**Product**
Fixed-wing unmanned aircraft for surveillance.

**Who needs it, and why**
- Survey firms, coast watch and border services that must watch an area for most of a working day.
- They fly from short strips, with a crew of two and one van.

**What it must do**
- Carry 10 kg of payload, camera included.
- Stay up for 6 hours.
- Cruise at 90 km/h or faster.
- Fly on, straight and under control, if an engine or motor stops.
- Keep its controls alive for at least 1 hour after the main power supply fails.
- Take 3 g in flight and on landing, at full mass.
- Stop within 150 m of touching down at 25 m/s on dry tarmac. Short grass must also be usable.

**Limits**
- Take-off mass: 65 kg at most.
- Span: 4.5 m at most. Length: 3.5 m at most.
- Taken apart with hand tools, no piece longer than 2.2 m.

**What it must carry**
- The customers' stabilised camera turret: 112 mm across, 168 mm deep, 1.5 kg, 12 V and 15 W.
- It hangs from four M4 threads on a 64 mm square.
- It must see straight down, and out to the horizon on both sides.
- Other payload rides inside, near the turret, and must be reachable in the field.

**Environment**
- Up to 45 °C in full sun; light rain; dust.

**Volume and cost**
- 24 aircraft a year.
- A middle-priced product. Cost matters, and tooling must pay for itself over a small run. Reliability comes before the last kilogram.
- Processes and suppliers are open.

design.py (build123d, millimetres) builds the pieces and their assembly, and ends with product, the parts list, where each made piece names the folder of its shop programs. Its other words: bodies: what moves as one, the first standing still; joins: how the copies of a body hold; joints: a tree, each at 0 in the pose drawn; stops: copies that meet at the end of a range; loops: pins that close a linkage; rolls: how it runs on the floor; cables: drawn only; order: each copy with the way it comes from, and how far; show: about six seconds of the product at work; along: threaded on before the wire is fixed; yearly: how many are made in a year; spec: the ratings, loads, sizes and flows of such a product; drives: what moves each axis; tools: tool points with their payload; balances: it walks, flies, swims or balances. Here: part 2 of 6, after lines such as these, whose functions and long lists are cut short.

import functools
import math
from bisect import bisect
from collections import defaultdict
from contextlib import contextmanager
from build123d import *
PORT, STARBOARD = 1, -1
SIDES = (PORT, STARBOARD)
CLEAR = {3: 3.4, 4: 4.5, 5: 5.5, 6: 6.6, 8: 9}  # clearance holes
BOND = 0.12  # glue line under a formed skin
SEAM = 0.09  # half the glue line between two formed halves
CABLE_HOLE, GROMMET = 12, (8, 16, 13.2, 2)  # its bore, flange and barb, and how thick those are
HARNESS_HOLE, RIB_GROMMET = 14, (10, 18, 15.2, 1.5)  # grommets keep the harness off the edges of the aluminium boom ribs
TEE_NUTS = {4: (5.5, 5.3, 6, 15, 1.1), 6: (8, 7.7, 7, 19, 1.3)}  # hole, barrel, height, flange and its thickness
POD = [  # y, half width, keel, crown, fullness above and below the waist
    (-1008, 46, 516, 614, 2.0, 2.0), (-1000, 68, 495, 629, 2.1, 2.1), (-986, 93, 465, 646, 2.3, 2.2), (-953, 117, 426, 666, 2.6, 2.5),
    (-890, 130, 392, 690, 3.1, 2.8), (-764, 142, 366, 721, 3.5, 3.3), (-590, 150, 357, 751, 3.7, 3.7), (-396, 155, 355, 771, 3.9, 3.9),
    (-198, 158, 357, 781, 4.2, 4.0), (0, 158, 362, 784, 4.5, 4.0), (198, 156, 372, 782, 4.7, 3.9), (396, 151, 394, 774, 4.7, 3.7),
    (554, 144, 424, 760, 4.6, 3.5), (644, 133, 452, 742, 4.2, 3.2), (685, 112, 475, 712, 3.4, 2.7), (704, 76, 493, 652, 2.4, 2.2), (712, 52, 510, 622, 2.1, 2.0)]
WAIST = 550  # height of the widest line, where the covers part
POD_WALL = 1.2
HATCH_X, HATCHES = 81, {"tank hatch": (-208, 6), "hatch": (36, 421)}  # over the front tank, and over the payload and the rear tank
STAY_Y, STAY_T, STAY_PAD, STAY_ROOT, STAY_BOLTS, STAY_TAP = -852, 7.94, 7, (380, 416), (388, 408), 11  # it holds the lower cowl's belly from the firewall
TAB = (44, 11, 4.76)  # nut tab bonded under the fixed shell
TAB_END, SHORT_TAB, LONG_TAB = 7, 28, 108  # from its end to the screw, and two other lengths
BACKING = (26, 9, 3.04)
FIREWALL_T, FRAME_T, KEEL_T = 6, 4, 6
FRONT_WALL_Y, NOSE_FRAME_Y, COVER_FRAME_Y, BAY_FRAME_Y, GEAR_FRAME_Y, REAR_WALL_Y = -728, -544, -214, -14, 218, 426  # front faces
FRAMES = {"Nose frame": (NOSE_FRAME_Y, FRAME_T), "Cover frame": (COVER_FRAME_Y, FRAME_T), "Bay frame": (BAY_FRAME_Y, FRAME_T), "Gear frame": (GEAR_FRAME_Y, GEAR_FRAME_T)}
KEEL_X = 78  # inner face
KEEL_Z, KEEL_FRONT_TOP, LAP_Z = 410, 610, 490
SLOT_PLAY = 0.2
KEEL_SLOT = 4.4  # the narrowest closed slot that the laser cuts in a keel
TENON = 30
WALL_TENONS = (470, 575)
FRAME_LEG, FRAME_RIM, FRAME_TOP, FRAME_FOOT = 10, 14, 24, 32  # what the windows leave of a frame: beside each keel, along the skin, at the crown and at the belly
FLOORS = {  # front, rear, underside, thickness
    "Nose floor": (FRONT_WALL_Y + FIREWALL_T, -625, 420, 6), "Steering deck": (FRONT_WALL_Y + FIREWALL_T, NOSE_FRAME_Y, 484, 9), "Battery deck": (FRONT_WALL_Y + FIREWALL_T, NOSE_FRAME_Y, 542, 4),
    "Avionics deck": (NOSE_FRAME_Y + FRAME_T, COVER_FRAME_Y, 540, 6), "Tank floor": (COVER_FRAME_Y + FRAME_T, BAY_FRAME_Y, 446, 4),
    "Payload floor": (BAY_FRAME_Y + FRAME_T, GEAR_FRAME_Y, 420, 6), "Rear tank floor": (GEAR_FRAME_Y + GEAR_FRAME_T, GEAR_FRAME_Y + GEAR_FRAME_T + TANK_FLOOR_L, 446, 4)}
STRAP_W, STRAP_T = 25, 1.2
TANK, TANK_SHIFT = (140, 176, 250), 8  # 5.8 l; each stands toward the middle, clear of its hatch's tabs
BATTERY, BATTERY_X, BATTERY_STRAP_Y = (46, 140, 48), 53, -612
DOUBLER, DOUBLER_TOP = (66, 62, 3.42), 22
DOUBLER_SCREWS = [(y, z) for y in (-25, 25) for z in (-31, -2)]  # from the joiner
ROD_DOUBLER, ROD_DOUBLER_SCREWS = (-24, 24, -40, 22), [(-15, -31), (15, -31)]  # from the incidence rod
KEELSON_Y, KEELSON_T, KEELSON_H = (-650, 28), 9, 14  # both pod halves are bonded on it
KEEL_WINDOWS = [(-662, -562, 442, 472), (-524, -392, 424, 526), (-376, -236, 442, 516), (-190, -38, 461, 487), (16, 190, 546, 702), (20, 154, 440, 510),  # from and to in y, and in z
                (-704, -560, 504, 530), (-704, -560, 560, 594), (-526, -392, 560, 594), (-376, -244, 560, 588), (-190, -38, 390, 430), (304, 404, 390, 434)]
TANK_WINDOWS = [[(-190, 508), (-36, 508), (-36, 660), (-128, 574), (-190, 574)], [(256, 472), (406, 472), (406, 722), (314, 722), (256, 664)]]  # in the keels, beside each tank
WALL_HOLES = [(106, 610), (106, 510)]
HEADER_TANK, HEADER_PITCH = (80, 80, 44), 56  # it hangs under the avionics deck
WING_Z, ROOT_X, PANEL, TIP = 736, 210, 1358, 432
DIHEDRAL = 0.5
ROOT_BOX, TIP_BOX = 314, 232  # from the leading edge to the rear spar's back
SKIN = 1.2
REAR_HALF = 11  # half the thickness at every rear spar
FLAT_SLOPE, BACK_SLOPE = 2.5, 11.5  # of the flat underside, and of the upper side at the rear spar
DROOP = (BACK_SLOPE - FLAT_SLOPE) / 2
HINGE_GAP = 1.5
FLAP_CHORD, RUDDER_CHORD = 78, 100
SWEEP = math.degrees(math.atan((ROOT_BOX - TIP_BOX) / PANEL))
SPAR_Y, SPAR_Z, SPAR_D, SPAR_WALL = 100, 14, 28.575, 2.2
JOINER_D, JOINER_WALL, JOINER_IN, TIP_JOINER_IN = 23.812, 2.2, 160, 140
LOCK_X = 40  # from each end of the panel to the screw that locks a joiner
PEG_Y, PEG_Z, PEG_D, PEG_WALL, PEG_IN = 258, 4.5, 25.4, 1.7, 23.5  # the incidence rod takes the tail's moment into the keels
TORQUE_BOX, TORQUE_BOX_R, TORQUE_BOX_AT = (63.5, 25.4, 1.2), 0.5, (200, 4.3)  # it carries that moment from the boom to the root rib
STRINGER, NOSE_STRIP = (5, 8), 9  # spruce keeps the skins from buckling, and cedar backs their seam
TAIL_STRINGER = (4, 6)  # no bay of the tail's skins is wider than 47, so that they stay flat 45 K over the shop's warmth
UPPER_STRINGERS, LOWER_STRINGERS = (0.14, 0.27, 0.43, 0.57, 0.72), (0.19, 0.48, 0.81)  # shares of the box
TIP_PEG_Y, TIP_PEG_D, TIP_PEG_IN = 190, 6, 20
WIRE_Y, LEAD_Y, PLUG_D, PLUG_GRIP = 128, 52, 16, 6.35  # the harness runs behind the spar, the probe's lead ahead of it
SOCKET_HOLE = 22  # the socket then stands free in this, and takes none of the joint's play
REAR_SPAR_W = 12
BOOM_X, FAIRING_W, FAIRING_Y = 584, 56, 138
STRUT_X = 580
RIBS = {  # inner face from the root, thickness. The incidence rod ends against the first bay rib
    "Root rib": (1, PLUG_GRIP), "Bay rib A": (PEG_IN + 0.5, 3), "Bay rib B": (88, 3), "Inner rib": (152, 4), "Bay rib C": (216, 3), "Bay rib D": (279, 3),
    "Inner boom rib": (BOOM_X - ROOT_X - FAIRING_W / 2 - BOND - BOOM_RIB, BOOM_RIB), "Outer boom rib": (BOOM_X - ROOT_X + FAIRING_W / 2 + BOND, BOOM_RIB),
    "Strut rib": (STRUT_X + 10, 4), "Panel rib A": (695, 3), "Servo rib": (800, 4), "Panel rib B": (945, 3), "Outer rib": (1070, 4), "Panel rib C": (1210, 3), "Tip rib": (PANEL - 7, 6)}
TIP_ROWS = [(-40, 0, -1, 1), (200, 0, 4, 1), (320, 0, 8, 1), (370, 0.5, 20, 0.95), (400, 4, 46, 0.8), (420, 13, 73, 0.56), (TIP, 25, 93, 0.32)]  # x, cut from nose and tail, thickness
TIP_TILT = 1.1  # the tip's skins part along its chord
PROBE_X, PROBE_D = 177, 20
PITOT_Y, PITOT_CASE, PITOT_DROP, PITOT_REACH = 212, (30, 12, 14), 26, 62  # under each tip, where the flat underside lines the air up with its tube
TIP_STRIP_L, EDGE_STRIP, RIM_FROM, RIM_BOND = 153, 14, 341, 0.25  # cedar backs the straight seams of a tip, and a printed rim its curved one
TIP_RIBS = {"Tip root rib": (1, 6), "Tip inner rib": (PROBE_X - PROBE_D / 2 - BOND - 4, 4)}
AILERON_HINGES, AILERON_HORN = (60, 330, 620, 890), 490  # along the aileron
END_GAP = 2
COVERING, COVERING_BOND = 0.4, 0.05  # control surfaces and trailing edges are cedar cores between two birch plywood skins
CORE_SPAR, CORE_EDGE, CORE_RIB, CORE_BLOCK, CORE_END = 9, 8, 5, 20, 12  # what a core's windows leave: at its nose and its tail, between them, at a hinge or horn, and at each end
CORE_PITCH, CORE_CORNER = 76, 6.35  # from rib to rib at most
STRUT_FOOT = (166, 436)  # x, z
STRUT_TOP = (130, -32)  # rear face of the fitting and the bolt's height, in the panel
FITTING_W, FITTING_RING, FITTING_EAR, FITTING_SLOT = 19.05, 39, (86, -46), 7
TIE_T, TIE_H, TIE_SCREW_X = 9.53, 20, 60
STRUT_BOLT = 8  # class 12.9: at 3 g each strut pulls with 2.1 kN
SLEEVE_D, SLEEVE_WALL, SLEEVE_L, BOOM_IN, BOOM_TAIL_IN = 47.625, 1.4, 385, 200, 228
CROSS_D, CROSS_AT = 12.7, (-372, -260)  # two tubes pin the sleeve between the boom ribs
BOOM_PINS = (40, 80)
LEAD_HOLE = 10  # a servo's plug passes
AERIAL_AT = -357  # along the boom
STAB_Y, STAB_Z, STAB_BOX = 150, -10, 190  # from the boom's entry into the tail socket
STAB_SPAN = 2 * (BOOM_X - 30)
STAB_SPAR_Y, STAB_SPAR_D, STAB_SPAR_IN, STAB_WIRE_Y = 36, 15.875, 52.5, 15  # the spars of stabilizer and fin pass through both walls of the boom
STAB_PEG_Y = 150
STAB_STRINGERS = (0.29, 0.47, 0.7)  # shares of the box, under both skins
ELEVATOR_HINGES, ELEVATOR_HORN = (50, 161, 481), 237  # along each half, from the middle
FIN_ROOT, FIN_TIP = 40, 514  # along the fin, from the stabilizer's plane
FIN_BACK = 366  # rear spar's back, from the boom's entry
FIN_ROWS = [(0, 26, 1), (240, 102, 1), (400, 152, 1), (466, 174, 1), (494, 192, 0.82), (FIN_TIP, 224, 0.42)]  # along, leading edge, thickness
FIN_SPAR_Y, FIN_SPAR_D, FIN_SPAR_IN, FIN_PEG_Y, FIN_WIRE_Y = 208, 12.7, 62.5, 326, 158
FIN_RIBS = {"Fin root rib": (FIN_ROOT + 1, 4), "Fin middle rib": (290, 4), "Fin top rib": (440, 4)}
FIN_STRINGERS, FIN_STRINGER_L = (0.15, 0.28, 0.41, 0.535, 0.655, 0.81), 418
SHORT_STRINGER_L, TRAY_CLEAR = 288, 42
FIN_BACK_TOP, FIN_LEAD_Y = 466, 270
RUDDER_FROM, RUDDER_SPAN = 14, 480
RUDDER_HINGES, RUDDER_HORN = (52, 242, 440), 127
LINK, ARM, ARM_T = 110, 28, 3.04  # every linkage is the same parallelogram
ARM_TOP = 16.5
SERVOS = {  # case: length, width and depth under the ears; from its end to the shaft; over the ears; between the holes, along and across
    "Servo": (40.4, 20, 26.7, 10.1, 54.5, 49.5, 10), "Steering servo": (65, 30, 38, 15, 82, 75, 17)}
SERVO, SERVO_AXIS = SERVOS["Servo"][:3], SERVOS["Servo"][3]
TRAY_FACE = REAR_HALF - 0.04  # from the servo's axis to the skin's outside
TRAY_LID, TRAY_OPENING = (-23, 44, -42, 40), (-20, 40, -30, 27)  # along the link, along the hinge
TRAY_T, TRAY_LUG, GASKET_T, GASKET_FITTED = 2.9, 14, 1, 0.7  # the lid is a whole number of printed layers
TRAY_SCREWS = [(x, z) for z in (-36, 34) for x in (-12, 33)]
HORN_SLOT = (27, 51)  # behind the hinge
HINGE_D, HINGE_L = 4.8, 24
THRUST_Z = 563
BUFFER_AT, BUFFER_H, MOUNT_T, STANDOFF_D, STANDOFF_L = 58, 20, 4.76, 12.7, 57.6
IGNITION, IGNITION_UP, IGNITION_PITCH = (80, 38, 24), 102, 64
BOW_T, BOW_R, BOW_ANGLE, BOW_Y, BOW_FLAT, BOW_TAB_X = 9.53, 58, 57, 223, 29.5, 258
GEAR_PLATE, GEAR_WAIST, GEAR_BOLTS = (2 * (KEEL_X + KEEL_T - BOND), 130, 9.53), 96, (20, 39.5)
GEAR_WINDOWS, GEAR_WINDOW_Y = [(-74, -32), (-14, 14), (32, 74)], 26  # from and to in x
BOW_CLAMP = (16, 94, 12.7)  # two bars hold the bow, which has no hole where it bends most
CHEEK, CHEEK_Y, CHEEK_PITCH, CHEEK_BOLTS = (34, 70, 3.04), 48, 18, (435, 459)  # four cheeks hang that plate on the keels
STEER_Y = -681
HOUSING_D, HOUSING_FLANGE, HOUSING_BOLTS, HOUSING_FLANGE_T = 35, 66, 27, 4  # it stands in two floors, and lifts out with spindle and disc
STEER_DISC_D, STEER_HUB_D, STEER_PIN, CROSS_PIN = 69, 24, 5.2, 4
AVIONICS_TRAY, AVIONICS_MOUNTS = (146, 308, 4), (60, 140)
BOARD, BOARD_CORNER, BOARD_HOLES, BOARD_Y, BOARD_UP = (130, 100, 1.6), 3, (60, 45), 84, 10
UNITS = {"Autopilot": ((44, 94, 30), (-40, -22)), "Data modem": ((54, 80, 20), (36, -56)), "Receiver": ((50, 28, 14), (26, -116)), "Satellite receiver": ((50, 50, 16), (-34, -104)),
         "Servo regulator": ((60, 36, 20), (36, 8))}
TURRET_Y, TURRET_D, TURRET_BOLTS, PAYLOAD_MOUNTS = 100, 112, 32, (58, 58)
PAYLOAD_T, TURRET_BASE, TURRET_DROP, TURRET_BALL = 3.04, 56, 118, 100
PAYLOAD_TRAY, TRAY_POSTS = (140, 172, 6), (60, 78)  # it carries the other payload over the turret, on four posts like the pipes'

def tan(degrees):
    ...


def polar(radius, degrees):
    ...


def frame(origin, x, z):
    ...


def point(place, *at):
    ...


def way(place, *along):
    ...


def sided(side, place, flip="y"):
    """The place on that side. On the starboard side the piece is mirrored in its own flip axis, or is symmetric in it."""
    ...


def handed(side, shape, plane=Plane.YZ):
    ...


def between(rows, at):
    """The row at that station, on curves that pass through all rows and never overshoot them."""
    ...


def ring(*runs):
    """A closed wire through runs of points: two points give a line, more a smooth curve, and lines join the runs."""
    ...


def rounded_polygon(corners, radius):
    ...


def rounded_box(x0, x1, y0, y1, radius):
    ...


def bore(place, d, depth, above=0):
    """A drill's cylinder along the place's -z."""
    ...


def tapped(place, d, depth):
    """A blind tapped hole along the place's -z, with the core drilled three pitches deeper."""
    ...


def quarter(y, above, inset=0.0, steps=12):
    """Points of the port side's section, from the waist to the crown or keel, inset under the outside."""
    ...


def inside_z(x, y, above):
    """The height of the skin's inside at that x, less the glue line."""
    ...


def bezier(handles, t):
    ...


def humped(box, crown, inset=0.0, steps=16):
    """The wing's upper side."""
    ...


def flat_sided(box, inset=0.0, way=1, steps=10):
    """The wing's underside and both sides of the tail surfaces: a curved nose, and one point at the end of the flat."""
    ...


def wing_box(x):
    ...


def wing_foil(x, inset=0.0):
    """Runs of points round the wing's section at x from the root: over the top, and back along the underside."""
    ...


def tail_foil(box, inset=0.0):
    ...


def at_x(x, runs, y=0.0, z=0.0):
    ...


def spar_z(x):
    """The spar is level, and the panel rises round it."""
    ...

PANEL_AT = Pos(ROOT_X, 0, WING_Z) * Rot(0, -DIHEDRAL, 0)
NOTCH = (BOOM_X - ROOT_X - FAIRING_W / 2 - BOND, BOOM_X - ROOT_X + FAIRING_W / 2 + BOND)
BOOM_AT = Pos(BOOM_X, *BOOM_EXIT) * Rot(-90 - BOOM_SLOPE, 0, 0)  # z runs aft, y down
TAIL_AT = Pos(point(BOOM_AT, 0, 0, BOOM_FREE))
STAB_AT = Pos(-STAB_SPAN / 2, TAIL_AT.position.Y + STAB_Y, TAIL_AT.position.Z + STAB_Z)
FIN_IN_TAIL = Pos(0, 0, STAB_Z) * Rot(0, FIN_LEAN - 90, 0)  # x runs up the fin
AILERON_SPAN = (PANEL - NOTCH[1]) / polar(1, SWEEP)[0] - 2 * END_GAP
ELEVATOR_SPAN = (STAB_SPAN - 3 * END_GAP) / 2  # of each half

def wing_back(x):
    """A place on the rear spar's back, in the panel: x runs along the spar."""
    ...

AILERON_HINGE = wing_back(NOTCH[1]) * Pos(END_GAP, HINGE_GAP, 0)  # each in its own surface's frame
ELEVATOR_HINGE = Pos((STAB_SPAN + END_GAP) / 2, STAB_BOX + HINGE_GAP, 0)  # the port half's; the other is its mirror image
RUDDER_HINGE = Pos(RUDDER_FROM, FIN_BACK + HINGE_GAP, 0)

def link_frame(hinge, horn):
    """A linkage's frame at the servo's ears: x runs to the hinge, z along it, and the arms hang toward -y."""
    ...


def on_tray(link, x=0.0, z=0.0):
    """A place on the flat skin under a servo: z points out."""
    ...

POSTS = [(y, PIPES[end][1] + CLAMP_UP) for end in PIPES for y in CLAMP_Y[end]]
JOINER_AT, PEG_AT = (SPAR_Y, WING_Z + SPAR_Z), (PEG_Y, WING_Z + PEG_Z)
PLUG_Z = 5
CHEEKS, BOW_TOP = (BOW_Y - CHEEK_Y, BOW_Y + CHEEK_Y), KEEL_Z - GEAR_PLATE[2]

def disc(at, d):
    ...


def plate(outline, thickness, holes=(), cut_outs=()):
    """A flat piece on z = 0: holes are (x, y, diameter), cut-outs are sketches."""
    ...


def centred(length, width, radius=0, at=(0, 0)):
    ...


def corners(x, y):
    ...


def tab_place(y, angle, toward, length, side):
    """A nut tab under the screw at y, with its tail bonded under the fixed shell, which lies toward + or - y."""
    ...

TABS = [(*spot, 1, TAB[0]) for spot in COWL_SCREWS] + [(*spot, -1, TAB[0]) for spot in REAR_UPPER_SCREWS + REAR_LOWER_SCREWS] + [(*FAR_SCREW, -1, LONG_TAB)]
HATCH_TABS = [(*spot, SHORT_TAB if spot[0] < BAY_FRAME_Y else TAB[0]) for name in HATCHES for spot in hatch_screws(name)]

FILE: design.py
# ======================================================================== Plywood frame
def frame_outline(y, thickness):
    """The pod's inside over the frame's thickness, seen from ahead."""
    runs = []
    for above in (False, True):
        pairs = zip(quarter(y, above, POD_WALL + BOND), quarter(y + thickness, above, POD_WALL + BOND))
        runs.append([min(((p.X, p.Z) for p in pair), key=lambda p: math.hypot(p[0], p[1] - WAIST)) for pair in pairs])
    low, high = runs
    high[0] = low[0]
    other = lambda run: [(-x, z) for x, z in run]
    return Face(ring(low[::-1], high, other(high)[::-1], other(low)))


def tab_notches(y, thickness):
    """The cowls' tabs pass as the pod's halves go on from the sides; the hatches' are pushed through afterwards."""
    notches = []
    for tab in TABS + HATCH_TABS:
        reach = (y + thickness / 2 - tab[0]) * tab[2]
        if 0 < reach < tab[3] - TAB_END:
            edge = [point(tab_place(*tab, PORT), reach + u, v, 0) for u in (-thickness, thickness) for v in (-TAB[1] / 2, TAB[1] / 2)]
            (x0, x1), (z0, z1) = ((min(values) - 0.8, max(values) + 0.8) for values in ([p.X for p in edge], [p.Z for p in edge]))
            notches += [rounded_box(side * x0, side * (x1 if tab in HATCH_TABS else 200), z0 - 80 * (tab[1] < -30), z1 + 80 * (tab[1] > 30), 0) for side in SIDES]
    return notches


def keelson_z(y):
    return inside_z(KEELSON_T / 2, y, False)


def make_keelson():
    front, rear = KEELSON_Y
    belly = [(y, keelson_z(y)) for y in [front + (rear - front) * k / 12 for k in range(13)]]
    return plate(Face(ring(belly, [(y, z + KEELSON_H) for y, z in belly[::-1]])), KEELSON_T)


def ear_windows(y, side):
    """Between a keel and the skin, under and over a bar. Cables and fuel lines pass through the upper one."""
    x = KEEL_X + KEEL_T + FRAME_LEG
    rim = [(p.X, p.Z) for p in (*quarter(y, False, FRAME_RIM)[:0:-1], *quarter(y, True, FRAME_RIM))]
    crossings = lambda k, at: [bezier([a, b], (at - a[k]) / (b[k] - a[k])) for a, b in zip(rim, rim[1:]) if (a[k] < at) != (b[k] < at)]
    windows = []
    for end, bar in zip(crossings(0, x), (LAP_Z, LAP_Z + FRAME_LEG)):
        along = [p for p in rim if min(end[1], bar) < p[1] < max(end[1], bar) and math.dist(p, end) > 14 and abs(p[1] - bar) > 10]
        outline = [(x, bar), *crossings(1, bar), *sorted(along, key=lambda p: abs(p[1] - bar)), end]
        windows.append(rounded_polygon([(side * u, v) for u, v in outline], 5))
    return windows


def make_frame(y, thickness=FRAME_T):
    (keel, crown), x = between(POD, y)[1:3], KEEL_X - FRAME_LEG
    cut_outs = [rounded_box(-x, x, max(keel + FRAME_FOOT, STRUT_FOOT[1] + 18 if y == GEAR_FRAME_Y else 0), crown - FRAME_TOP, 18), *tab_notches(y, thickness)]
    if y < KEELSON_Y[1]:
        cut_outs.append(rounded_box(-(KEELSON_T + SLOT_PLAY) / 2, (KEELSON_T + SLOT_PLAY) / 2, 300, keelson_z(y) + KEELSON_H + SLOT_PLAY, 0))
    for side in SIDES:
        cut_outs.append(centred(KEEL_T + SLOT_PLAY, 400, 0, (side * (KEEL_X + KEEL_T / 2), LAP_Z + 200)))
        cut_outs += ear_windows(y, side)
    holes = []
    if y == GEAR_FRAME_Y:
        cut_outs.append(rounded_box(-GEAR_PLATE[0] / 2 - 0.5, GEAR_PLATE[0] / 2 + 0.5, 300, KEEL_Z, 0))
        holes = [(side * TIE_SCREW_X, STRUT_FOOT[1], CLEAR[5]) for side in SIDES]
    return plate(frame_outline(y, thickness), thickness, holes, cut_outs)


def make_firewall(y):
    cut_outs = [centred(KEEL_T + 2 * SLOT_PLAY, TENON + SLOT_PLAY, 0, (side * (KEEL_X + KEEL_T / 2), z)) for side in SIDES for z in WALL_TENONS]
    holes = [(x, THRUST_Z + z, TEE_NUTS[6][0]) for x, z in corners(BUFFER_AT, BUFFER_AT)]
    holes += [(side * IGNITION_PITCH / 2, THRUST_Z + IGNITION_UP, TEE_NUTS[4][0]) for side in SIDES] + [(side * x, z, CABLE_HOLE) for side in SIDES for x, z in WALL_HOLES]
    holes += [(0, z, CLEAR[4]) for z in STAY_BOLTS if y == FRONT_WALL_Y]
    return plate(frame_outline(y, FIREWALL_T), FIREWALL_T, holes, cut_outs + tab_notches(y, FIREWALL_T))


def tenons(name):
    front, rear = FLOORS[name][:2]
    return [(front + rear) / 2 + k * (rear - front) * 0.3 for k in (-1, 1)]


def floor_middle(name):
    return sum(FLOORS[name][:2]) / 2


TANK_CAP_Y, TANK_BARB_Z = 58, 22
TANK_BARBS = {"clunk": TANK_CAP_Y - 9, "vent": TANK_CAP_Y + 9}  # y
TANKS = {name: Pos(0, floor_middle(name) + k * TANK_SHIFT, sum(FLOORS[name][2:])) for name, k in (("Tank floor", 1), ("Rear tank floor", -1))}
FUEL_HOLE = tuple(point(TANKS["Rear tank floor"], 0, TANK_CAP_Y, TANK[2] + TANK_BARB_Z + 22))[1:]  # level with the bends over that tank's barbs


def make_keel():
    front, rear = FRONT_WALL_Y + FIREWALL_T, REAR_WALL_Y
    ledge = [(y, inside_z(KEEL_X + KEEL_T, y, True)) for y in [rear + (HATCHES["hatch"][0] - rear) * k / 8 for k in range(9)]]  # the hatch and the skin beside it lie on this edge
    with BuildSketch() as outline:
        add(rounded_polygon([(front, KEEL_Z), (300, KEEL_Z), (rear, KEEL_Z + 8), *ledge, (-150, KEEL_FRONT_TOP), (front, KEEL_FRONT_TOP)], 0))
        with Locations(*[(y, z) for y in (front - FIREWALL_T / 2, rear + FIREWALL_T / 2) for z in WALL_TENONS]):
            Rectangle(FIREWALL_T, TENON)
    cut_outs = [rounded_box(*window, 12) for window in KEEL_WINDOWS] + [rounded_polygon(window, 12) for window in TANK_WINDOWS]
    for y, t in FRAMES.values():
        cut_outs.append(rounded_box(y - SLOT_PLAY / 2, y + t + SLOT_PLAY / 2, 400, LAP_Z, 0))
    cut_outs.append(rounded_box(GEAR_FRAME_Y - TIE_T - 0.3, GEAR_FRAME_Y, 400, STRUT_FOOT[1] + TIE_H / 2 + 0.3, 0))
    for name, (_, _, z, t) in FLOORS.items():
        cut_outs += [centred(TENON + SLOT_PLAY, max(t + SLOT_PLAY, KEEL_SLOT), 0, (y, z + t / 2)) for y in tenons(name)]
    holes = [(*JOINER_AT, JOINER_D + 0.3), (*PEG_AT, PEG_D + 0.3), *[(*at, CLEAR[5]) for at in POSTS]]
    holes += [(JOINER_AT[0] + y, JOINER_AT[1] + z, CLEAR[4]) for y, z in DOUBLER_SCREWS] + [(PEG_AT[0] + y, PEG_AT[1] + z, CLEAR[4]) for y, z in ROD_DOUBLER_SCREWS]
    holes += [(y, z, CLEAR[4]) for y in CHEEKS for z in CHEEK_BOLTS]
    return plate(outline.sketch, KEEL_T, holes, [*cut_outs, centred(36, 18, 8, FUEL_HOLE)])


STEER_LINK = frame((0, STEER_Y + LINK, sum(FLOORS["Steering deck"][2:])), (0, -1, 0), (0, 0, 1))
HOUSING_HOLES = [polar(HOUSING_BOLTS, 45 + 90 * k) for k in range(4)]


def servo_screws(name="Servo"):
    """In a linkage's frame, where the case points to the hinge."""
    long, _, _, shaft, _, along, across = SERVOS[name]
    return [(x + long / 2 - shaft, y) for x, y in corners(along / 2, across / 2)]


def make_floor(name):
    front, rear, _, thickness = FLOORS[name]
    middle, holes, cut_outs = floor_middle(name), [], []
    steer, servo = STEER_Y - middle, STEER_LINK.position.Y - middle
    with BuildSketch() as outline:
        Rectangle(2 * KEEL_X, rear - front - SLOT_PLAY)
        with Locations(*[(0, y - middle) for y in tenons(name)]):
            Rectangle(2 * (KEEL_X + KEEL_T), TENON)
    if name == "Tank floor":
        cut_outs = [centred(18, STRAP_W + 3, 0, (side * KEEL_X, 0)) for side in SIDES] + [centred(124, 56, 12, (0, k * 48)) for k in (-1, 1)]
    elif name == "Battery deck":  # a shelf on each keel; the steering head, its link and its servo lift out between the two
        cut_outs = [rounded_box(-100, STEER_DISC_D / 2 + 1.5, -100, 100, 0), centred(2 * (KEEL_X - BATTERY_X) - BATTERY[0] + 1, STRAP_W + 3, 0, (KEEL_X, BATTERY_STRAP_Y - middle))]
    elif name == "Nose floor":
        holes, cut_outs = [(0, steer, HOUSING_D + 0.2)], [centred(30, 56, 12, (side * 50, 0)) for side in SIDES]
    elif name == "Steering deck":
        long, wide, _, shaft = SERVOS["Steering servo"][:4]
        holes = [(0, steer, HOUSING_D + 0.2), *[(x, y + steer, TEE_NUTS[4][0]) for x, y in HOUSING_HOLES], *[(y, servo - x, CLEAR[4]) for x, y in servo_screws("Steering servo")]]
        cut_outs = [centred(wide + 0.6, long + 0.6, 0, (0, servo + shaft - long / 2)), *[centred(30, 64, 12, (side * 46, 40)) for side in SIDES]]
    elif name == "Avionics deck":
        holes = [(*at, CLEAR[4]) for at in corners(*AVIONICS_MOUNTS) + [(side * HEADER_PITCH / 2, 0) for side in SIDES]]
        cut_outs = [centred(104, 112, 16, (0, k * 66)) for k in (-1, 1)]
    elif name == "Payload floor":
        holes = [(0, TURRET_Y - middle, TURRET_D + 12), *[(x, y + TURRET_Y - middle, CLEAR[4]) for x, y in corners(*PAYLOAD_MOUNTS)],
                 *[(x, y + TURRET_Y - middle, CLEAR[5]) for x, y in corners(*TRAY_POSTS)]]
    return plate(outline.sketch, thickness, holes, cut_outs)


CHEEK_Z, CHEEK_TAP = BOW_TOP + GEAR_PLATE[2] / 2, 11
GEAR_PLATE_EDGE = [frame((side * GEAR_PLATE[0] / 2, y - BOW_Y + k * CHEEK_PITCH / 2, GEAR_PLATE[2] / 2), (0, 1, 0), (side, 0, 0)) for side in SIDES for y in CHEEKS for k in (-1, 1)]


def make_gear_plate():
    """The main bow is clamped under it. Its ears lie under the keels, and its waist passes the turret."""
    x, y, waist = GEAR_PLATE[0] / 2, GEAR_PLATE[1] / 2, GEAR_WAIST / 2
    half = [(-x, y), (20 - x, y), (-waist, waist), (waist, waist), (x - 20, y), (x, y)]
    windows = [rounded_box(*window, -GEAR_WINDOW_Y, GEAR_WINDOW_Y, 10) for window in GEAR_WINDOWS]
    with BuildPart() as piece:
        add(plate(rounded_polygon(half + [(-u, -v) for u, v in half], 3), GEAR_PLATE[2], [(*at, 6) for at in corners(*GEAR_BOLTS)], windows))
        add([tapped(at, 4, CHEEK_TAP) for at in GEAR_PLATE_EDGE], mode=Mode.SUBTRACT)
    return piece.part


def make_bow_clamp():
    return plate(centred(*BOW_CLAMP[:2], 5), BOW_CLAMP[2], [(0, k * GEAR_BOLTS[1], CLEAR[6]) for k in (-1, 1)])


def make_gear_cheek():
    """About the middle of the gear plate's edge."""
    holes = [(k * CHEEK_PITCH / 2, 0, CLEAR[4]) for k in (-1, 1)] + [(0, z - CHEEK_Z, CLEAR[4]) for z in CHEEK_BOLTS]
    return plate(rounded_box(-CHEEK[0] / 2, CHEEK[0] / 2, -7, CHEEK[1] - 7, 5), CHEEK[2], holes)


def make_joiner_doubler():
    return plate(rounded_box(-DOUBLER[0] / 2, DOUBLER[0] / 2, DOUBLER_TOP - DOUBLER[1], DOUBLER_TOP, 10), DOUBLER[2], [(0, 0, JOINER_D + 0.2), *[(*at, 4) for at in DOUBLER_SCREWS]])


def make_rod_doubler():
    return plate(rounded_box(*ROD_DOUBLER, 10), DOUBLER[2], [(0, 0, PEG_D + 0.2), *[(*at, 4) for at in ROD_DOUBLER_SCREWS]])


def make_strut_tie():
    return plate(centred(2 * STRUT_FOOT[0] + TIE_H, TIE_H, TIE_H / 2 - 1), TIE_T, [(side * x, 0, d) for side in SIDES for x, d in ((STRUT_FOOT[0], STRUT_BOLT), (TIE_SCREW_X, 5))])


def unit_screws(name):
    (wide, long, _), (x, y) = UNITS[name]
    return [(x + k * (wide / 2 - 8), y) if wide > long else (x, y + k * (long / 2 - 8)) for k in (-1, 1)]


def make_avionics_tray():
    holes = [(*at, CLEAR[4]) for at in corners(*AVIONICS_MOUNTS) + [at for name in UNITS for at in unit_screws(name)]]
    return plate(centred(*AVIONICS_TRAY[:2], 8), AVIONICS_TRAY[2], holes + [(x, y + BOARD_Y, CLEAR[3]) for x, y in corners(*BOARD_HOLES)], [centred(70, 54, 10, (0, BOARD_Y))])


def make_payload_plate():
    x, y = PAYLOAD_MOUNTS
    holes = [(*at, CLEAR[4]) for at in corners(x, y) + corners(TURRET_BOLTS, TURRET_BOLTS)]
    return plate(centred(2 * x + 22, 2 * y + 22, 11), PAYLOAD_T, [*holes, (0, 0, 50)], [centred(76, 18, 8, (0, k * 52)) for k in (-1, 1)])


def make_payload_tray():
    """Its ends are cut back to pass the hatch's tabs, and two straps run through the notches in its edges."""
    wide, long, thick = PAYLOAD_TRAY
    cut_outs = [centred(84, 34, 8, (0, k * long / 2)) for k in (-1, 1)] + [centred(8, STRAP_W + 3, 2, at) for at in corners(wide / 2, 34)]
    return plate(centred(wide, long, 8), thick, [(*at, CLEAR[5]) for at in corners(*TRAY_POSTS)], cut_outs)


def make_power_board():
    return plate(centred(*BOARD[:2], BOARD_CORNER), BOARD[2], [(*at, 3.2) for at in corners(*BOARD_HOLES)])


# ======================================================================== Wing and tail
def half_foil(runs):
    """Runs from the nose back, with their ends lifted off the parting by half the glue line."""
    way = math.copysign(1, runs[0][1][1])
    return [[(y, z or way * SEAM) for y, z in run] for run in runs]


def skin_section(x, outside, inside):
    return at_x(x, [*half_foil(outside), *[run[::-1] for run in half_foil(inside)[::-1]]])


def wing_side(x, upper, inset):
    return [humped(*wing_box(x), inset)] if upper else list(flat_sided(wing_box(x)[0], inset, -1))


AILERON_LINK = link_frame(AILERON_HINGE, AILERON_HORN)
ELEVATOR_LINK = link_frame(ELEVATOR_HINGE, ELEVATOR_HORN)
RUDDER_LINK = link_frame(RUDDER_HINGE, RUDDER_HORN)


def tray_outline(link, span=None):
    """The servo's opening, seen square to the parting. Given a surface's span, it is the mirror image in that surface's other half."""
    x0, x1, z0, z1 = TRAY_OPENING
    spots = [tuple(point(link, x, -TRAY_FACE, z))[:2] for x, z in ((x0, z0), (x1, z0), (x1, z1), (x0, z1))]
    return rounded_polygon([(span - x, y) for x, y in spots] if span else spots, 4)


def tray_holes(link):
    return [(on_tray(link, *at), CLEAR[3]) for at in TRAY_SCREWS]


def wing_openings(upper):
    outlines = [rounded_box(*NOTCH, FAIRING_Y + (0 if upper else -3), 400, 4)]
    if not upper:
        outlines += [tray_outline(AILERON_LINK), rounded_box(STRUT_X - 12, STRUT_X + 12, FITTING_EAR[0] - 14, STRUT_TOP[0] + 2, 4), *[disc((x, SPAR_Y), 11) for x in (LOCK_X, PANEL - LOCK_X)]]
    return outlines


def pierced(skin, outlines, holes=()):
    with BuildPart() as piece:
        add(skin)
        if outlines:
            with BuildSketch():
                add(outlines)
            extrude(amount=60, both=True, mode=Mode.SUBTRACT)
        for at, d in holes:
            add(bore(at, d, 3, 2), mode=Mode.SUBTRACT)
    return piece.part


@functools.cache
def wing_blank(upper):
    return Solid.make_loft([skin_section(x, wing_side(x, upper, 0), wing_side(x, upper, SKIN)) for x in (0, PANEL)], ruled=True)


def make_wing_skin(upper, side):
    return handed(side, pierced(wing_blank(upper), wing_openings(upper), () if upper else tray_holes(AILERON_LINK)))

def stab_blank(upper):
    way = 1 if upper else -1
    return Solid.make_loft([skin_section(x, flat_sided(STAB_BOX, 0, way), flat_sided(STAB_BOX, SKIN, way)) for x in (0, STAB_SPAN)], ruled=True)


def make_stabilizer_skin(upper):
    """The lower one has a servo's opening on each side."""
    if upper:
        return pierced(stab_blank(True), [])
    holes = [(STAB_AT.inverse() * sided(side, STAB_AT * at), d) for side in SIDES for at, d in tray_holes(ELEVATOR_LINK)]
    return pierced(stab_blank(False), [tray_outline(ELEVATOR_LINK), tray_outline(ELEVATOR_LINK, STAB_SPAN)], holes)


def grown(section, x, wall, closed):
    """A half section moved outward so that the wall is even where the shape also curves along x."""
    runs, before, after = section(x), sum(section(x - 0.5), []), sum(section(x + 0.5), [])
    points, way, moved = sum(runs, []), math.copysign(1, runs[0][1][1]), []
    for k, (y, z) in enumerate(points):
        unit = lambda a, b: Vector(b[0] - a[0], b[1] - a[1]).normalized()
        legs = [unit(*points[i:i + 2]) for i in (k - 1, k) if 0 <= i < len(points) - 1]
        along = (legs[0] + legs[-1]).normalized()
        n = Vector(-1, 0) if k == 0 else Vector(1, 0) if k == len(points) - 1 and closed else Vector(0, way) if k == len(points) - 1 else Vector(-along.Y, along.X) * way
        step = wall * math.hypot(1, (after[k][0] - before[k][0]) * n.X + (after[k][1] - before[k][1]) * n.Y)
        moved.append((y + n.X * step, z + n.Y * step))
    return [[moved.pop(0) for _ in run] for run in runs]


def tip_room(x, upper, inset=SKIN):
    """Half the section inside a wing tip, about its chord."""
    nose_cut, tail_cut, thick = between(TIP_ROWS, x)
    runs = [[(y, z + y * tan(TIP_TILT) * (k > 0 or i > 0)) for k, (y, z) in enumerate(run)] for i, run in enumerate(wing_side(PANEL, upper, inset))]
    chord, way = TIP_BOX + 2 * HINGE_GAP + FLAP_CHORD - inset, 1 if upper else -1
    runs = [[(nose_cut + y * (chord - nose_cut - tail_cut) / chord, z * thick) for y, z in run] for run in runs]
    return [*runs, [(chord - tail_cut - 0.6, way * 0.9)], [(chord - tail_cut, 0)]]


def fin_room(x, upper, inset=SKIN):
    nose, thick = between(FIN_ROWS, x)
    return [[(nose + y, z * thick) for y, z in run] for run in flat_sided(FIN_BACK - nose, inset, 1 if upper else -1)]


def closed_half(x, runs, skirt=0.0, beyond=0.0):
    """A half section closed along the parting; a forming tool's has a drafted skirt past it, and runs beyond an open rear edge."""
    runs, way = [list(run) for run in runs], math.copysign(1, runs[0][1][1])
    if beyond:
        (y0, z0), (y1, z1) = sum(runs, [])[-2:]
        runs.append([(y1 + beyond, z1 + beyond * (z1 - z0) / (y1 - y0))])
    (y, z), nose = runs[-1][-1], runs[0][0][0]
    if skirt:
        runs += [[(y + (abs(z) + skirt) * tan(15), -way * skirt)], [(nose - skirt * tan(5), -way * skirt)]]
    elif abs(z) > 1e-6:
        runs.append([(y, 0)])
    return at_x(x, runs)


def spanwise(first, last, count=32):
    """Stations that close up over the rounded end."""
    return [first + (last - first) * (0.25 * k / count + 0.75 * polar(1, 90 * k / count)[1]) for k in range(count + 1)]


ROUNDED = {"tip": (tip_room, 0, TIP - 0.4, True), "fin": (fin_room, FIN_ROOT, FIN_TIP, False)}  # room, from, to, closed at the rear


@functools.cache
def rounded_room(kind, upper):
    room, first, last, closed = ROUNDED[kind]
    return Solid.make_loft([closed_half(x, room(x, upper), 6, 0 if closed else 8) for x in spanwise(first - 20, last - SKIN)])


@functools.cache
def rounded_blank(kind, upper):
    room, first, last, closed = ROUNDED[kind]
    outside = lambda x: grown(lambda at: room(at, upper), x, SKIN, closed)
    with BuildPart() as blank:
        add(Solid.make_loft([skin_section(x, outside(x), room(x, upper)) for x in spanwise(first, last - SKIN)]))
        ends = {last - SKIN: half_foil(outside(last - SKIN)), last - 0.3: half_foil(room(last - SKIN, upper))}
        add(Solid.make_loft([at_x(x, end if closed else [*end, [(FIN_BACK, end[0][0][1])]]) for x, end in ends.items()], ruled=True))
    return blank.part


PROBE_SEAT = frame((PROBE_X, -0.2, 0), (1, 0, 0), (0, -1, 0))


def probe_notch():
    return rounded_box(PROBE_X - PROBE_D / 2 - 0.15, PROBE_X + PROBE_D / 2 + 0.15, -30, 14, 3)


def height_at(runs, y):
    """Of one side of a section."""
    points = sum(runs, [])
    a, b = next(pair for pair in zip(points, points[1:]) if pair[1][0] >= y)
    return a[1] + (b[1] - a[1]) * (y - a[0]) / (b[0] - a[0])


PITOT_X = PROBE_X - PROBE_D / 2 + PITOT_CASE[1] / 2  # against the inner rib
PITOT_TILT = FLAT_SLOPE + TIP_TILT
PITOT_SEAT = Pos(PITOT_X, PITOT_Y, height_at(tip_room(PITOT_X, False, 0), PITOT_Y)) * Rot(PITOT_TILT, 0, 0) * frame((0, 0, 0), (0, 1, 0), (0, 0, -1))


def tip_openings(upper):
    return [probe_notch()] + [centred(PITOT_CASE[1] + 0.6, PITOT_CASE[0] + 0.6, 4.3, (PITOT_X, PITOT_Y))] * (not upper)


def make_tip_skin(upper, side):
    return handed(side, pierced(rounded_blank("tip", upper), tip_openings(upper)))


def make_fin_skin(inner, side):
    return handed(side, pierced(rounded_blank("fin", inner), [] if inner else [tray_outline(RUDDER_LINK)], () if inner else tray_holes(RUDDER_LINK)))


# ---- Ribs and spars
def flat_foil(runs):
    return Face(ring(*runs))


def rib(section, rear, thickness, holes, cut_outs=()):
    return plate(section, thickness, holes, [rounded_box(rear, 600, -100, 100, 0), *cut_outs])


FAIRING_AT = BOOM_AT * Rot(0, 0, -DIHEDRAL)
CROSS_HOLES = [tuple(point(PANEL_AT.inverse() * FAIRING_AT, 0, 0, z))[1:] for z in CROSS_AT]
STRINGER_RUN = (sum(RIBS["Outer boom rib"]) + 0.5, RIBS["Tip rib"][0] - 0.5)
STRINGERS = [(True, share) for share in UPPER_STRINGERS] + [(False, share) for share in LOWER_STRINGERS]


def under_skin(x, upper, share, depth):
    """A point so deep under a skin, on the straight line that starts at that share of the root's box."""
    def side(at, inset):
        if upper:
            return humped(*wing_box(at), inset, 100)
        nose, (end,) = flat_sided(wing_box(at)[0], inset, -1, 30)
        return nose + [bezier([nose[-1], end], k / 70) for k in range(1, 71)]

    k = bisect([y for y, _ in side(0, 0)], share * ROOT_BOX)
    return Vector(x, *side(x, SKIN + BOND + depth)[k])


@functools.cache
def stringer_place(upper, share):
    """In the panel: x runs outboard, z away from the skin."""
    start, end = (under_skin(x, upper, share, 0) for x in STRINGER_RUN)
    middle = sum(STRINGER_RUN) / 2
    along, inward = (end - start).normalized(), under_skin(middle, upper, share, 0.1) - under_skin(middle, upper, share, 0)
    return frame(start, along, inward - along * inward.dot(along))


def stringer_notch(x, place, wide, deep, play=0.3):
    along, half = (x - place.position.X) / way(place, 1, 0, 0).X, wide / 2 + play
    return rounded_polygon([tuple(point(place, along, y, z))[1:] for y, z in ((-half, -3), (half, -3), (half, deep + BOND), (-half, deep + BOND))], 0)


def stab_room(x, upper, inset=SKIN):
    return flat_sided(STAB_BOX, inset, 1 if upper else -1)


TAIL_RUNS = {"stabilizer": (1, STAB_SPAN - 1), "fin": (FIN_RIBS["Fin root rib"][0], sum(FIN_RIBS["Fin top rib"]))}


@functools.cache
def tail_stringer_place(surface, upper, share):
    """At its start in that surface: x runs along it, z away from the skin."""
    def on_skin(x, share):
        nose, back = (between(FIN_ROWS, x)[0], FIN_BACK) if surface == "fin" else (0, STAB_BOX)
        y = share * (back - nose)
        return Vector(x, nose + y, height_at(flat_sided(back - nose, SKIN + BOND, 1 if upper else -1, 40), y))

    start, end = (on_skin(x, share) for x in TAIL_RUNS[surface])
    aft = on_skin(start.X, share + 0.01) - on_skin(start.X, share - 0.01)
    return frame(start, end - start, aft.cross(end - start) * (1 if upper else -1))


def tail_notches(surface, x, thickness):
    """Each is as wide as its stringer's slant through the rib asks, and close enough for glue on both flanks."""
    seats = [tail_stringer_place(surface, upper, share) for upper in (True, False) for share in (FIN_STRINGERS if surface == "fin" else STAB_STRINGERS)]
    return [stringer_notch(x + thickness / 2, at, TAIL_STRINGER[0] + thickness * abs(way(at, 1, 0, 0).Y), TAIL_STRINGER[1], BOND) for at in seats]


def seam_place(start, end):
    """On the parting: x runs along a straight seam between those two points."""
    return frame(start, Vector(end) - Vector(start), (0, 0, 1))


def seam_section(room, place, length, depths):
    """Bevelled to lie inside both skins, at those depths from the seam, all along the strip."""
    def half(upper, y):
        spots = [point(place, length * k / 8, y, 0) for k in range(9)]
        return round((min if upper else max)(height_at(room(p.X, upper, SKIN + BOND), p.Y) for p in spots), 2)

    return [(y, half(False, y)) for y in depths[::-1]] + [(y, half(True, y)) for y in depths]


NOSE_DEPTHS = (2.2, 4.6, NOSE_STRIP)
FIN_NOSE = seam_place(*[(x, between(FIN_ROWS, x)[0]) for x in TAIL_RUNS["fin"]])
FIN_SWEEP = FIN_NOSE.orientation.Z
FIN_NOSE_L = math.floor((TAIL_RUNS["fin"][1] - TAIL_RUNS["fin"][0]) / polar(1, FIN_SWEEP)[0])
TIP_NOSES = [Pos(x + 0.4, 0, 0) for x in (sum(TIP_RIBS["Tip root rib"]), PROBE_X + PROBE_D / 2)]
TIP_EDGE = seam_place(*[(x, tip_room(x, True)[-1][0][0] - 1) for x in (1, RIM_FROM - 1)])
TIP_EDGE_L = RIM_FROM - 2


def nose_section():
    """Bevelled to lie inside the leading edge at the tip, where that is sharpest."""
    top, under = ([p for p in run if p[0] < NOSE_STRIP] for run in (humped(*wing_box(PANEL), SKIN + BOND, 48), flat_sided(TIP_BOX, SKIN + BOND, -1, 30)[0]))
    return [(NOSE_STRIP, under[-1][1]), under[8], under[2], top[5], top[9], (NOSE_STRIP, top[-1][1] + 1)]


def make_wing_rib(name):
    x, thickness = RIBS[name]
    box, middle = wing_box(x + thickness)[0], x + thickness / 2
    holes, cut_outs = [(SPAR_Y, spar_z(middle), SPAR_D + 0.3)], [rounded_box(-10, NOSE_STRIP + BOND, -50, 50, 0)]
    if x < NOTCH[0]:
        cut_outs.append(centred(TORQUE_BOX[0] + 0.3, TORQUE_BOX[1] + 0.3, 0, TORQUE_BOX_AT))
    if x <= NOTCH[1]:
        holes.append((WIRE_Y, PLUG_Z, PLUG_D + 0.2 if name == "Root rib" else HARNESS_HOLE))
        cut_outs.append(rounded_polygon([(24, -7), (76, -10), (76, 22), (24, 11)], 7))
    if name == "Root rib":
        holes.append((PEG_Y, PEG_Z, PEG_D + 0.2))
    elif "boom" in name:
        holes += [(*at, CROSS_D + 0.2) for at in CROSS_HOLES]
    elif name == "Tip rib":
        holes += [(TIP_PEG_Y, 2, TIP_PEG_D + 0.3), (LEAD_Y, PLUG_Z, SOCKET_HOLE)]
    if name == "Outer boom rib":
        cut_outs.append(rounded_polygon([(166, -7), (248, -4), (248, 11), (166, 21)], 6))
    elif STRINGER_RUN[0] < x < STRINGER_RUN[1]:
        holes.append((LEAD_Y, PLUG_Z, LEAD_HOLE))
        cut_outs += [rounded_box(0.54 * box, 0.73 * box, -4, 8, 5), *[stringer_notch(middle, stringer_place(*stringer), *STRINGER) for stringer in STRINGERS]]
    return rib(flat_foil(wing_foil(x + thickness, SKIN + BOND)), box - REAR_SPAR_W - 1, thickness, holes, cut_outs)


TORQUE_BOX_L = round(NOTCH[0] - RIBS["Root rib"][0] - 0.3, 1)


def make_torque_box():
    wide, high, wall = TORQUE_BOX
    return plate(centred(wide, high, TORQUE_BOX_R), TORQUE_BOX_L, cut_outs=[centred(wide - 2 * wall, high - 2 * wall)])


def both_halves(room, x, bond=BOND):
    top, under = room(x, True, SKIN + bond), room(x, False, SKIN + bond)
    under[0][0] = top[0][0]
    if top[-1][-1] == under[-1][-1]:
        under = under[:-1]
    return [*top, *[run[::-1] for run in under[::-1]]]


def make_tip_rib(name):
    x, thickness = TIP_RIBS[name]
    lift = lambda y: y * tan(TIP_TILT)
    holes = [(SPAR_Y, spar_z(PANEL + x + thickness / 2) + lift(SPAR_Y), JOINER_D + 0.3), (LEAD_Y, PLUG_Z + lift(LEAD_Y), PLUG_D + 0.2)]
    holes.append((TIP_PEG_Y, 2 + lift(TIP_PEG_Y), TIP_PEG_D + 0.1) if name == "Tip root rib" else (170, 6, 18))
    return rib(flat_foil(both_halves(tip_room, x + thickness)), TIP_BOX + 48, thickness, holes)


def make_stabilizer_rib():
    holes = [(STAB_SPAR_Y, 0, STAB_SPAR_D + 0.2), (STAB_PEG_Y, 0, TIP_PEG_D + 0.1), *[((a + b) / 2 * STAB_BOX, 0, 14) for a, b in zip(STAB_STRINGERS, STAB_STRINGERS[1:])]]
    nose = [rounded_box(-10, NOSE_STRIP + BOND, -50, 50, 0), rounded_box(-10, STAB_WIRE_Y + LEAD_HOLE / 2, -LEAD_HOLE / 2, LEAD_HOLE / 2, 4)]  # the lead lies behind the nose strip
    return rib(flat_foil(tail_foil(STAB_BOX, SKIN + BOND)), STAB_BOX - REAR_SPAR_W - 0.1, 4, holes, nose + tail_notches("stabilizer", 0, 4))


def make_fin_rib(name):
    x, thickness = FIN_RIBS[name]
    holes = {"Fin root rib": [(FIN_SPAR_Y, 0, FIN_SPAR_D + 0.2), (FIN_PEG_Y, 0, TIP_PEG_D + 0.1), (FIN_WIRE_Y, 0, CABLE_HOLE), (FIN_LEAD_Y, 0, LEAD_HOLE)],
             "Fin middle rib": [(FIN_SPAR_Y, 0, FIN_SPAR_D + 0.2), (FIN_LEAD_Y, 0, LEAD_HOLE)], "Fin top rib": []}[name]
    nose = FIN_NOSE.position.Y + (x + thickness - FIN_NOSE.position.X) * tan(FIN_SWEEP) + NOSE_STRIP / polar(1, FIN_SWEEP)[0] + BOND
    return rib(flat_foil(both_halves(fin_room, x + thickness)), FIN_BACK - REAR_SPAR_W - 0.1, thickness, holes, [rounded_box(0, nose, -50, 50, 0), *tail_notches("fin", x, thickness)])


RIMS = {"tip": (7, 24), "fin": (10, 9)}  # width under the rounded end, and ahead of the tail


def rim(kind, first):
    """It fills a rounded end from that station on, and gives both skins a wide lap."""
    (room, _, last, _), (end, rear) = ROUNDED[kind], RIMS[kind]
    ends = [(x, room(x, True)[0][0][0], room(x, True)[-1][-1][0]) for x in spanwise(first - 1, last - end, 12)]
    with BuildPart(mode=Mode.PRIVATE) as piece:
        add(Solid.make_loft([at_x(x, both_halves(room, x, RIM_BOND)) for x in spanwise(first, last - SKIN - RIM_BOND, 16)]))
        with BuildSketch():
            add(Face(ring([(x, nose + NOSE_STRIP) for x, nose, _ in ends], [(x, tail - rear) for x, _, tail in ends[::-1]])))
        extrude(amount=50, both=True, mode=Mode.SUBTRACT)
    return piece.part


RIM_ON_BED, RIM_BLUNT = Rot(0, 0, 45), 2


def make_tip_rim(side):
    """Turned as it lies in the printer, with both points blunted."""
    with BuildPart() as piece:
        add(rim("tip", RIM_FROM).moved(RIM_ON_BED))
        for axis in (Axis.X, Axis.Y):
            split(bisect_by=Plane(piece.vertices().sort_by(axis)[0].center(), z_dir=axis.direction).offset(RIM_BLUNT))
    return handed(side, piece.part)


def make_fin_rim():
    """Over the rear spar it also closes the fin's back."""
    with BuildPart() as piece:
        add(rim("fin", TAIL_RUNS["fin"][1] + RIM_BOND))
        with Locations((FIN_BACK_TOP + RIM_BOND, FIN_BACK, 0)):
            Box(60, 40, 60, align=(Align.MAX, Align.CENTER, Align.CENTER), mode=Mode.SUBTRACT)
        split(bisect_by=Plane(piece.vertices().sort_by(Axis.Y)[0].center(), z_dir=Axis.Y.direction).offset(RIM_BLUNT))
    return piece.part


def rear_spar_section(slope):
    back = REAR_HALF - SKIN - BOND
    front = back + REAR_SPAR_W * tan(slope)
    return [(-HINGE_GAP - REAR_SPAR_W, -front), (-HINGE_GAP, -back), (-HINGE_GAP, back), (-HINGE_GAP - REAR_SPAR_W, front)]


def surface_section(chord, nose=(HINGE_GAP, 3), shoulder=(HINGE_GAP + 4.5, REAR_HALF - 0.8)):
    """Of a core, whose flanks lie under the skins from the shoulder to the tail."""
    shoulder, tail = ((y, z - COVERING - COVERING_BOND) for y, z in (shoulder, (HINGE_GAP + chord, 1.1)))
    return [(y, -z) for y, z in (nose, shoulder, tail)] + [tail, shoulder, nose]


WEDGE = (BACK_SLOPE + FLAT_SLOPE) / 2
DROOPED = Rot(-DROOP, 0, 0) * Pos(0, 0, -0.22)  # a wing's rear spar, centred between its skins
INNER_RUN = (NOTCH[0] - 1) / polar(1, SWEEP)[0]
INNER_HINGE = wing_back(0.5) * Pos(0, HINGE_GAP, 0)
TAIL_STRINGER_L = {"Stabilizer stringer": STAB_SPAN - 2, "Tray stringer": math.floor(2 * (ELEVATOR_LINK.position.X - TRAY_CLEAR) - STAB_SPAN), "Fin stringer": FIN_STRINGER_L, "Short stringer": SHORT_STRINGER_L}


def stringer_strip(size, length):
    return [(-size[0] / 2, 0), (size[0] / 2, 0), (size[0] / 2, size[1]), (-size[0] / 2, size[1])], 0, length, 0, (), None


HIDDEN_STRIPS = {  # section, from, to, mitre, hinges, horn
    "Stringer": stringer_strip(STRINGER, math.floor(STRINGER_RUN[1] - STRINGER_RUN[0])),
    **{name: stringer_strip(TAIL_STRINGER, length) for name, length in TAIL_STRINGER_L.items()},
    "Nose strip": (nose_section(), 1, PANEL - 1, 0, (), None),
    "Stabilizer nose strip": (seam_section(stab_room, Location(), STAB_SPAN, NOSE_DEPTHS), *TAIL_RUNS["stabilizer"], 0, (), None),
    "Fin nose strip": (seam_section(fin_room, FIN_NOSE, FIN_NOSE_L, (3, *NOSE_DEPTHS[1:])), 0, FIN_NOSE_L, FIN_SWEEP, (), None),
    "Tip nose strip": (seam_section(tip_room, Location(), RIM_FROM, NOSE_DEPTHS), 0, TIP_STRIP_L, 0, (), None),
    "Tip edge strip": (seam_section(tip_room, TIP_EDGE, TIP_EDGE_L, (-EDGE_STRIP, 0)), 0, TIP_EDGE_L, 0, (), None)}
STRIPS = {  # along x in the hinge's frame
    **HIDDEN_STRIPS,
    "Outer rear spar": (rear_spar_section(WEDGE), -1.5, AILERON_SPAN + 1.5, -SWEEP, AILERON_HINGES, None),
    "Inner rear spar": (rear_spar_section(WEDGE), 0, INNER_RUN, -SWEEP, (), None),
    "Trailing edge": (surface_section(FLAP_CHORD, (0.1 - HINGE_GAP, 9.4), (2, 10.6)), 0, INNER_RUN, -SWEEP, (), None),
    "Aileron": (surface_section(FLAP_CHORD), 0, AILERON_SPAN, -SWEEP, AILERON_HINGES, AILERON_HORN),
    "Stabilizer rear spar": (rear_spar_section(FLAT_SLOPE), -(STAB_SPAN + END_GAP) / 2, (STAB_SPAN - END_GAP) / 2, 0, (*ELEVATOR_HINGES, *[-x - END_GAP for x in ELEVATOR_HINGES]), None),
    "Elevator": (surface_section(FLAP_CHORD), 0, ELEVATOR_SPAN, 0, ELEVATOR_HINGES, ELEVATOR_HORN),
    "Fin rear spar": (rear_spar_section(FLAT_SLOPE), FIN_ROOT - RUDDER_FROM, FIN_BACK_TOP - RUDDER_FROM, 0, RUDDER_HINGES, None),
    "Rudder": (surface_section(RUDDER_CHORD), 0, RUDDER_SPAN, 0, RUDDER_HINGES, RUDDER_HORN)}
HORN_SLOT_W = 3.3
CORES = ("Trailing edge", "Aileron", "Elevator", "Rudder")


def hinge_holes(name):
    """Place, diameter and depth of the holes for the hinge points."""
    mitre, hinges, horn = STRIPS[name][3:]
    if horn:
        return [(frame((x, HINGE_GAP, 0), (1, 0, 0), (0, -1, 0)), HINGE_D + 0.1, HINGE_L) for x in hinges]
    return [(frame((x, -HINGE_GAP, 0), (1, 0, 0), (0, 1, 0)), HINGE_D + (0.4 if mitre else 0.1), REAR_SPAR_W + 3) for x in hinges]


def core_bays(name):
    """Between the solid wood at ends, hinges and horn: where each bay's first window starts, the windows' length, and their count."""
    _, start, end, _, hinges, horn = STRIPS[name]
    solid = [(start, CORE_END), *sorted((x, CORE_BLOCK / 2) for x in (*hinges, horn) if x), (end, CORE_END)]
    bays = []
    for (a, left), (b, right) in zip(solid, solid[1:]):
        room = b - right - a - left + CORE_RIB
        count = math.ceil(room / CORE_PITCH)
        bays.append((a + left, math.floor(2 * room / count) / 2 - CORE_RIB, count))
    return bays


def core_window(name):
    """From and to, along the chord."""
    nose, _, tail = STRIPS[name][0][:3]
    return nose[0] + CORE_SPAR, tail[0] - CORE_EDGE


def make_strip(name):
    section, start, end, mitre, _, horn = STRIPS[name]
    with BuildPart() as strip:
        with BuildSketch(Plane.YZ.offset(start - 10)):
            add(rounded_polygon(section, 0))
        extrude(amount=end - start + 20)
        with BuildSketch():
            add(rounded_polygon([(x + y * tan(mitre), y) for x, y in ((start, -20), (end, -20), (end, 110), (start, 110))], 0))
        extrude(amount=20, both=True, mode=Mode.INTERSECT)
        for at, d, depth in hinge_holes(name):
            add(bore(at, d, depth, 1), mode=Mode.SUBTRACT)
        if horn:
            with BuildSketch():
                with Locations((horn, sum(HORN_SLOT) / 2)):
                    SlotOverall(HORN_SLOT[1] - HORN_SLOT[0], HORN_SLOT_W, rotation=90)
            extrude(amount=20, both=True, mode=Mode.SUBTRACT)
        if name in CORES:
            with BuildSketch():
                for x, length, count in core_bays(name):
                    with Locations(*[(x + k * (length + CORE_RIB), 0) for k in range(count)]):
                        add(rounded_box(0, length, *core_window(name), CORE_CORNER))
            extrude(amount=20, both=True, mode=Mode.SUBTRACT)
    return strip.part


def flank(name):
    """A core's upper flank: y and z of its shoulder, and its slope."""
    tail, (y, z) = STRIPS[name][0][3:5]
    return y, z, math.degrees(math.atan2(z - tail[1], tail[0] - y))


def make_covering(name):
    """Either skin of a core, laid flat: y runs from the shoulder down the flank."""
    (section, start, end, mitre, _, horn), (shoulder, _, slope) = STRIPS[name], flank(name)
    down = lambda y: (y - shoulder) / polar(1, slope)[0]
    outline = rounded_polygon([(x + y * tan(mitre), down(y)) for x, y in ((start, shoulder), (end, shoulder), (end, section[2][0]), (start, section[2][0]))], 0)
    return plate(outline, COVERING, cut_outs=[rounded_box(horn - HORN_SLOT_W / 2, horn + HORN_SLOT_W / 2, *map(down, HORN_SLOT), 1)] if horn else [])


def make_horn():
    """Its origin is the hinge: x runs aft, and the eye hangs toward -y."""
    eye = (ARM * polar(1, FLAT_SLOPE)[1], -ARM * polar(1, FLAT_SLOPE)[0])
    front, rear = HORN_SLOT[0] + 2.4, HORN_SLOT[1] - 2.6
    with BuildSketch() as outline:
        add(rounded_polygon([(front, 5), (front, -10), (16, -11.5), (eye[0] - 3.2, eye[1] + 3.8), (eye[0] + 1.8, eye[1] - 4.6), (rear, -10), (rear, 1)], 0))
        with Locations(eye):
            Circle(5)
    return plate(outline.sketch, ARM_T, [(*eye, 3), (sum(HORN_SLOT) / 2, -3, 4)])


def make_nut_strip():
    pitch = TRAY_SCREWS[1][0] - TRAY_SCREWS[0][0]
    return plate(centred(pitch + 12, 10, 3), BACKING[2], [(k * pitch / 2, 0, 3) for k in (-1, 1)])


def make_steering_nut_strip():
    pitch = SERVOS["Steering servo"][-1]
    return plate(centred(pitch + 10, 9, 3), TAB[2], [(k * pitch / 2, 0, 4) for k in (-1, 1)])


def make_servo_tray(side):
    """In the linkage's frame: a lid with two lugs for the servo's ears, and a slot for its arm."""
    lid = Plane(on_tray(Location())).offset(GASKET_FITTED)
    with BuildPart() as tray:
        with BuildSketch(lid):
            add(rounded_box(*TRAY_LID, 5))
            with Locations(*TRAY_SCREWS):
                Circle(CLEAR[3] / 2, mode=Mode.SUBTRACT)
            with Locations((0, ARM_TOP - ARM_T / 2)):
                RectangleRounded(30, ARM_T + 2.4, 2, mode=Mode.SUBTRACT)
        extrude(amount=TRAY_T)
        with BuildSketch(lid):
            add(rounded_box(-18.6, -SERVO_AXIS - 0.3, -TRAY_LUG, 0, 0))
            add(rounded_box(SERVO[0] - SERVO_AXIS + 0.3, 38.8, -TRAY_LUG, 0, 0))
        extrude(amount=-TRAY_FACE - GASKET_FITTED - SERVO[1] / 2 + 0.5)
        with Locations(*SERVO_SCREWS):
            Hole(2.3 / 2, 10)
    return handed(side, tray.part, Plane.XZ)


def make_tray_gasket():
    """It beds a tray's lid on the skin. The slot for the arm stays open, and drains the bay."""
    return plate(rounded_box(*TRAY_LID, 5), GASKET_T, [(*at, CLEAR[3]) for at in TRAY_SCREWS], [rounded_box(*TRAY_OPENING, 2)])


def cross_hole(at, d, along=(1, 0, 0), reach=40):
    return Solid.make_cylinder(d / 2, 2 * reach, Plane(Vector(at) - Vector(along) * reach, z_dir=along))


BOOM_FRONT = BOOM_AT * Pos(0, 0, -BOOM_IN)
AERIAL_SEAT = frame((0, -25.6, AERIAL_AT), (1, 0, 0), (0, -1, 0))


def boom_holes(side):
    """For the two bolts, the two spars, and the leads to the rudder and to that side's half of the elevator."""
    stab, fin = BOOM_FRONT.inverse() * TAIL_AT * Pos(0, STAB_Y, STAB_Z), BOOM_FRONT.inverse() * TAIL_AT * FIN_IN_TAIL
    holes = [(Vector(0, 0, BOOM_IN - z), Vector(1, 0, 0), 5.2, True) for z in BOOM_PINS]
    holes += [(point(stab, 0, STAB_SPAR_Y, 0), way(stab, 1, 0, 0), 16, True), *[(point(fin, 0, y, 0), way(fin, -1, 0, 0), d, d > LEAD_HOLE) for y, d in ((FIN_SPAR_Y, 12.9), (FIN_WIRE_Y, LEAD_HOLE))]]
    holes.append((point(stab, 0, STAB_WIRE_Y, 0), way(stab, 1, 0, 0), LEAD_HOLE, False))
    return [((side * at.X, at.Y, at.Z), (side * along.X, along.Y, along.Z), *rest) for at, along, *rest in holes]
